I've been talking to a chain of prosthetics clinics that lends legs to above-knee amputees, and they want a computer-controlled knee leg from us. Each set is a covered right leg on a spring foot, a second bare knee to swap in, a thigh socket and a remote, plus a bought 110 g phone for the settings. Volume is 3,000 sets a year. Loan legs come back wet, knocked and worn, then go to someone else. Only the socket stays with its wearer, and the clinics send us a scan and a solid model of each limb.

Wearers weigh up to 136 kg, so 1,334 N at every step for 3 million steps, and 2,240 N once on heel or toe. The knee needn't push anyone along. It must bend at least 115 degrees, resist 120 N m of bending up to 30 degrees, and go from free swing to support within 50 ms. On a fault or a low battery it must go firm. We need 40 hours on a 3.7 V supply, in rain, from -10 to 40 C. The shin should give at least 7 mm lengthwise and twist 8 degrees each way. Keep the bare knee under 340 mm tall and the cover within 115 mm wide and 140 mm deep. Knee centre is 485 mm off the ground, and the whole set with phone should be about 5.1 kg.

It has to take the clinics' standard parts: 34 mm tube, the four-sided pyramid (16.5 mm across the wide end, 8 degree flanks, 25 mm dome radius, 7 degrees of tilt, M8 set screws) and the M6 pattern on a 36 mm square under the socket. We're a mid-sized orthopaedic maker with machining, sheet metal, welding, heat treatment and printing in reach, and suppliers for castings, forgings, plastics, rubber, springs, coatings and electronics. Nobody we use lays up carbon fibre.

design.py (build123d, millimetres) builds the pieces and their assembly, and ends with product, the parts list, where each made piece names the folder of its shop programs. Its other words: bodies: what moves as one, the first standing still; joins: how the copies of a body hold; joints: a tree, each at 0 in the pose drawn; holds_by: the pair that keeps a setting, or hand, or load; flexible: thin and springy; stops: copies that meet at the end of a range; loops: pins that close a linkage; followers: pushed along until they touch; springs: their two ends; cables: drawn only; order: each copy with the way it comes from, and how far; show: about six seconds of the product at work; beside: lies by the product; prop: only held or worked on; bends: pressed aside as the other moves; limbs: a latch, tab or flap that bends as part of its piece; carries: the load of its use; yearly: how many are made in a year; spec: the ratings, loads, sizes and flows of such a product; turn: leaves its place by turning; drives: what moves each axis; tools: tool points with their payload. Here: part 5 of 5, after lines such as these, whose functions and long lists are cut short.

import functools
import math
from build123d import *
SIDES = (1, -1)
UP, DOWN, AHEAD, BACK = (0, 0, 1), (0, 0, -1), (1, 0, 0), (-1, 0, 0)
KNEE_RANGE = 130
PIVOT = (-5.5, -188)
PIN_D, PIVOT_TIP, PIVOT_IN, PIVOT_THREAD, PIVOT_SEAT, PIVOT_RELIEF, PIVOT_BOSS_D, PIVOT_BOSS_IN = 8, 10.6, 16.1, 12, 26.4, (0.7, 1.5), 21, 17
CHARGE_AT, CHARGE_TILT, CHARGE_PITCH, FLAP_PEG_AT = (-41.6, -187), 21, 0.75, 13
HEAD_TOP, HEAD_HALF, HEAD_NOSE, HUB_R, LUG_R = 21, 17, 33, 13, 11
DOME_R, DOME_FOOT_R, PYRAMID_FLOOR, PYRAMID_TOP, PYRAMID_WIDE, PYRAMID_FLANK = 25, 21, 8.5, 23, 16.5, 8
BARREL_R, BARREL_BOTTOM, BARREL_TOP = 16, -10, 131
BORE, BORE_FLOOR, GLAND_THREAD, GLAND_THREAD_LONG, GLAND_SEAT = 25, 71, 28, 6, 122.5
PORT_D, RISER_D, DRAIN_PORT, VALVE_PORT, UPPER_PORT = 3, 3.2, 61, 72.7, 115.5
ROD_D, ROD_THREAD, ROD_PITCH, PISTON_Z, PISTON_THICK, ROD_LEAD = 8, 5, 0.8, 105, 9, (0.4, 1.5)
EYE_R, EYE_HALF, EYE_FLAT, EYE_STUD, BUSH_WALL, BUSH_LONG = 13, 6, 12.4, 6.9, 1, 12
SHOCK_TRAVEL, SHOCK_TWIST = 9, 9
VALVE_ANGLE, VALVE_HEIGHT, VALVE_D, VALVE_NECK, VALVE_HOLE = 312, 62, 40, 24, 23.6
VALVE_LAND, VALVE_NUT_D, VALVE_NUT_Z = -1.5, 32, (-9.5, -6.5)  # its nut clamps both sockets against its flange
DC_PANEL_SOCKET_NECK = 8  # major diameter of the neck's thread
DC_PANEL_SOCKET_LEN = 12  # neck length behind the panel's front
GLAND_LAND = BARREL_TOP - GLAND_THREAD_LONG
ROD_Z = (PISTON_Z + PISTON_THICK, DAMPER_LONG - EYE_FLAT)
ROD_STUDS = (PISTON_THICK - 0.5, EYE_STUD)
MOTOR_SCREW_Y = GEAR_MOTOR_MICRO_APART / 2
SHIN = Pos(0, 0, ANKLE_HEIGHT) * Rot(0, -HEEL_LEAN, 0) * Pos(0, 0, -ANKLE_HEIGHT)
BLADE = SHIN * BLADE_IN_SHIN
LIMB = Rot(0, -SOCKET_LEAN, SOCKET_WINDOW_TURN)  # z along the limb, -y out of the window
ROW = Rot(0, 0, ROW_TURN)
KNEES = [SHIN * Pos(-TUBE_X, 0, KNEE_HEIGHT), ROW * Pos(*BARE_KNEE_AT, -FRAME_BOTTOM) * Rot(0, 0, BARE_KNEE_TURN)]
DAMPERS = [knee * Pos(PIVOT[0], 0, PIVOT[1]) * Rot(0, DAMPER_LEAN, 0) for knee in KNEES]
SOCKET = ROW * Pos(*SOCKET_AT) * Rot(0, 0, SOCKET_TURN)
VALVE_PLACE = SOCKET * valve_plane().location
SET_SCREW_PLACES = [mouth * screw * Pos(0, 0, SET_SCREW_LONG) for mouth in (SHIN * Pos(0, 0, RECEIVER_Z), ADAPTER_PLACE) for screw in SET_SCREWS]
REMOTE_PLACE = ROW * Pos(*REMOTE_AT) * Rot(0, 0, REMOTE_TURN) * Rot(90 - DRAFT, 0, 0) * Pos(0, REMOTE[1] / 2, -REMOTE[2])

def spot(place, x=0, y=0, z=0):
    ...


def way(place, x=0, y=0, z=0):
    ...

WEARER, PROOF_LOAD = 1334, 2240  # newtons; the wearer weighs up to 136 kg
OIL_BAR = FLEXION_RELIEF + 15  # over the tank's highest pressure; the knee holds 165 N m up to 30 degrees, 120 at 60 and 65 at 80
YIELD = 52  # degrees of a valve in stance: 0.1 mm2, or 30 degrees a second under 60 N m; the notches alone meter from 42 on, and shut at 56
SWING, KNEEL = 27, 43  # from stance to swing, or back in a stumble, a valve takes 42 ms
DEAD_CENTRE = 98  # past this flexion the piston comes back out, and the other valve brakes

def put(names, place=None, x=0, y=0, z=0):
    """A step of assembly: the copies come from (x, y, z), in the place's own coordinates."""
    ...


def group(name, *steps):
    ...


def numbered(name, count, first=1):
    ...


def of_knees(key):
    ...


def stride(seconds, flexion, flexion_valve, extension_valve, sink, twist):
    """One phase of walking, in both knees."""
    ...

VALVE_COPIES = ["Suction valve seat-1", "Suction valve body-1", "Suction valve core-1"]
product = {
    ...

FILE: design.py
    "order": [
        *of_knees("order"),
        group("shock shaft", put("Shock shaft-1"), put("Shock cap-1", SHIN, z=-65)),
        group("shock unit", put("Shock housing-1"), put("Upper shock bush-1", SHIN, z=15), put("Lower shock bush-1", SHIN, z=-25), put("Shock ring-1", SHIN, x=35), put("Shock front-1", SHIN, x=15),
              put("@shock shaft", SHIN, z=55), put("Shock washer-1", SHIN, z=-15), put("Shock screw-1", SHIN, z=-25)),
        group("springs", put("Attachment spring-1"), put("Forefoot spring-1", BLADE, z=-30), put("Heel spring-1", BLADE, z=-30), put(numbered("Spring bolt", 4), BLADE, z=40),
              put(numbered("Toe block", 2), BLADE, x=40), put("Base spring-1", SHIN, z=-30), put("Heel wedge-1", SHIN, x=-90), put("@shock unit", SHIN, x=40), put(numbered("Housing bolt", 4), SHIN, x=-30)),
        put("@springs"), put("Sock-1", SHIN, x=230), put("Foot shell-1", SHIN, z=-100),
        put("Receiver-1", SHIN, z=30), *[put(screw, place, z=20) for screw, place in zip(numbered("Set screw", 4), SET_SCREW_PLACES)], put("Tube-1", SHIN, z=30), put("@knee", SHIN, z=55),
        put("Cover-1", SHIN, x=120), *[put(screw, SHIN, y=side * 25) for screw, side in zip(numbered("Cover screw", 2), SIDES)], put("Shield-1", SHIN, x=80), put("Calf closure-1", SHIN, x=-70),
        put("@bare knee", ROW, z=50),
        group("socket", put("Socket adapter-1"), *[put(screw, place, z=20) for screw, place in zip(numbered("Set screw", 4, 5), SET_SCREW_PLACES[4:])], put("Socket frame-1", SOCKET, z=30),
              put("Socket anchor-1", SOCKET, z=350), put(numbered("Anchor screw", 4), SOCKET, z=350), put("Inner socket-1", SOCKET * LIMB, z=330), put(VALVE_COPIES, VALVE_PLACE, z=30),
              {"put": ["Suction valve nut-1"], "path": [way(VALVE_PLACE, z=-35), way(SOCKET, z=380)]}),
        put("@socket", ROW, z=50),
        group("remote board", put("Remote board-1"), put("Display-1", REMOTE_PLACE, z=10), put(["Cell holder-1", "Minus contact-1", "Plus contact-1"], REMOTE_PLACE, z=-10), put("Coin cell-1", REMOTE_PLACE, z=-10)),
        group("remote", put("Remote front-1"), put("Remote lens-1", REMOTE_PLACE, z=10), put("Keypad-1", REMOTE_PLACE, z=-15), put("@remote board", REMOTE_PLACE, z=-15), put("Remote back-1", REMOTE_PLACE, z=-20),
              put(numbered("Remote screw", 2), REMOTE_PLACE, z=-20)),
        put("@remote", ROW, y=-50), put("Phone-1", ROW, z=50),
    ],
    "show": [
        stride(0.8, 15, YIELD, 20, SHOCK_TRAVEL, -SHOCK_TWIST / 2),  # heel strike: the knee yields against a throttled flexion valve
        stride(0.8, 2, YIELD, KNEEL, SHOCK_TRAVEL / 2, SHOCK_TWIST),  # rolling over the foot
        stride(0.9, 60, SWING, 0, 0, 0),  # swing
        stride(0.7, 0, YIELD, 33, 0, 0),  # the shin comes forward and is cushioned
        stride(1.2, DEAD_CENTRE, KNEEL, KNEEL, 0, 0),  # kneeling
        stride(0.6, KNEE_RANGE, 0, YIELD, 0, 0),
        stride(1.3, 0, YIELD, 0, 0, 0),  # standing up
    ],
    "tools": [{"on": "Pyramid-1", "at": spot(KNEES[0], z=HEAD_TOP + PYRAMID_TOP), "payload_kg": 136}],  # where the wearer stands on it
    "carries": [{"on": ["Pyramid-1"], "newtons": WEARER}],
    "beside": ["Phone-1"],
    "spec": {
        "grams": 5130,
        "volts": 3.7, "run_hours": 40,
        "loads": [{"on": "Pyramid-1", "newtons": PROOF_LOAD, "way": list(DOWN)}, {"in": "Cylinder-1", "bar": OIL_BAR}],
        "flows": [{"of": "oil", "bar": OIL_BAR, "in": spot(DAMPERS[0], 8, 0, z), "out": spot(DAMPERS[0], 3, 0, DRAIN_PORT), "open": {valve: 0}, "shut": {valve: 90}, "bore": 2}
                  for valve, z in (("flexion valve", BORE_FLOOR + 10), ("extension valve", UPPER_PORT))],
    },
}

# Threads of bought units and between made pieces: male, diameter, pitch, from, to.
for name, threads in {
    "Frame": [(False, PIVOT_THREAD, 1, (PIVOT[0], side * PIVOT_BOSS_IN, PIVOT[1]), (PIVOT[0], side * PIVOT_SEAT, PIVOT[1])) for side in SIDES],
    "Pivot pin": [(True, PIVOT_THREAD, 1, (0, 0, PIVOT_IN), (0, 0, PIVOT_SEAT))],
    "Suction valve seat": [(True, VALVE_NECK, 1, (0, 0, VALVE_NUT_Z[0]), (0, 0, VALVE_NUT_Z[1] + 2))], "Suction valve nut": [(False, VALVE_NECK, 1, (0, 0, 0), (0, 0, VALVE_NUT_Z[1] - VALVE_NUT_Z[0]))],
    "Cylinder": [(False, GLAND_THREAD, 1, (0, 0, BARREL_TOP), (0, 0, GLAND_LAND - 0.8))], "Gland": [(True, GLAND_THREAD, 1, (0, 0, GLAND_LAND), (0, 0, BARREL_TOP))],
    "Piston": [(False, ROD_THREAD, ROD_PITCH, (0, 0, PISTON_Z), (0, 0, ROD_Z[0]))], "Rod eye": [(False, ROD_THREAD, ROD_PITCH, (0, -EYE_FLAT, 0), (0, EYE_STUD - EYE_FLAT, 0))],
    "Valve motor": [(False, 1.6, 0.35, (side * MOTOR_SCREW_Y, 0, 0), (side * MOTOR_SCREW_Y, 0, -1.5)) for side in SIDES],
    "Charging socket": [(True, DC_PANEL_SOCKET_NECK, CHARGE_PITCH, (0, 0, -DC_PANEL_SOCKET_LEN), (0, 0, 0))],
    "Piston rod": [(True, ROD_THREAD, ROD_PITCH, (0, 0, z), (0, 0, z + out * long)) for z, out, long in zip(ROD_Z, (-1, 1), ROD_STUDS)],
}.items():
    product["pieces"][name]["threads"] = [dict(zip(("male", "d", "pitch", "from", "to"), thread)) for thread in threads]
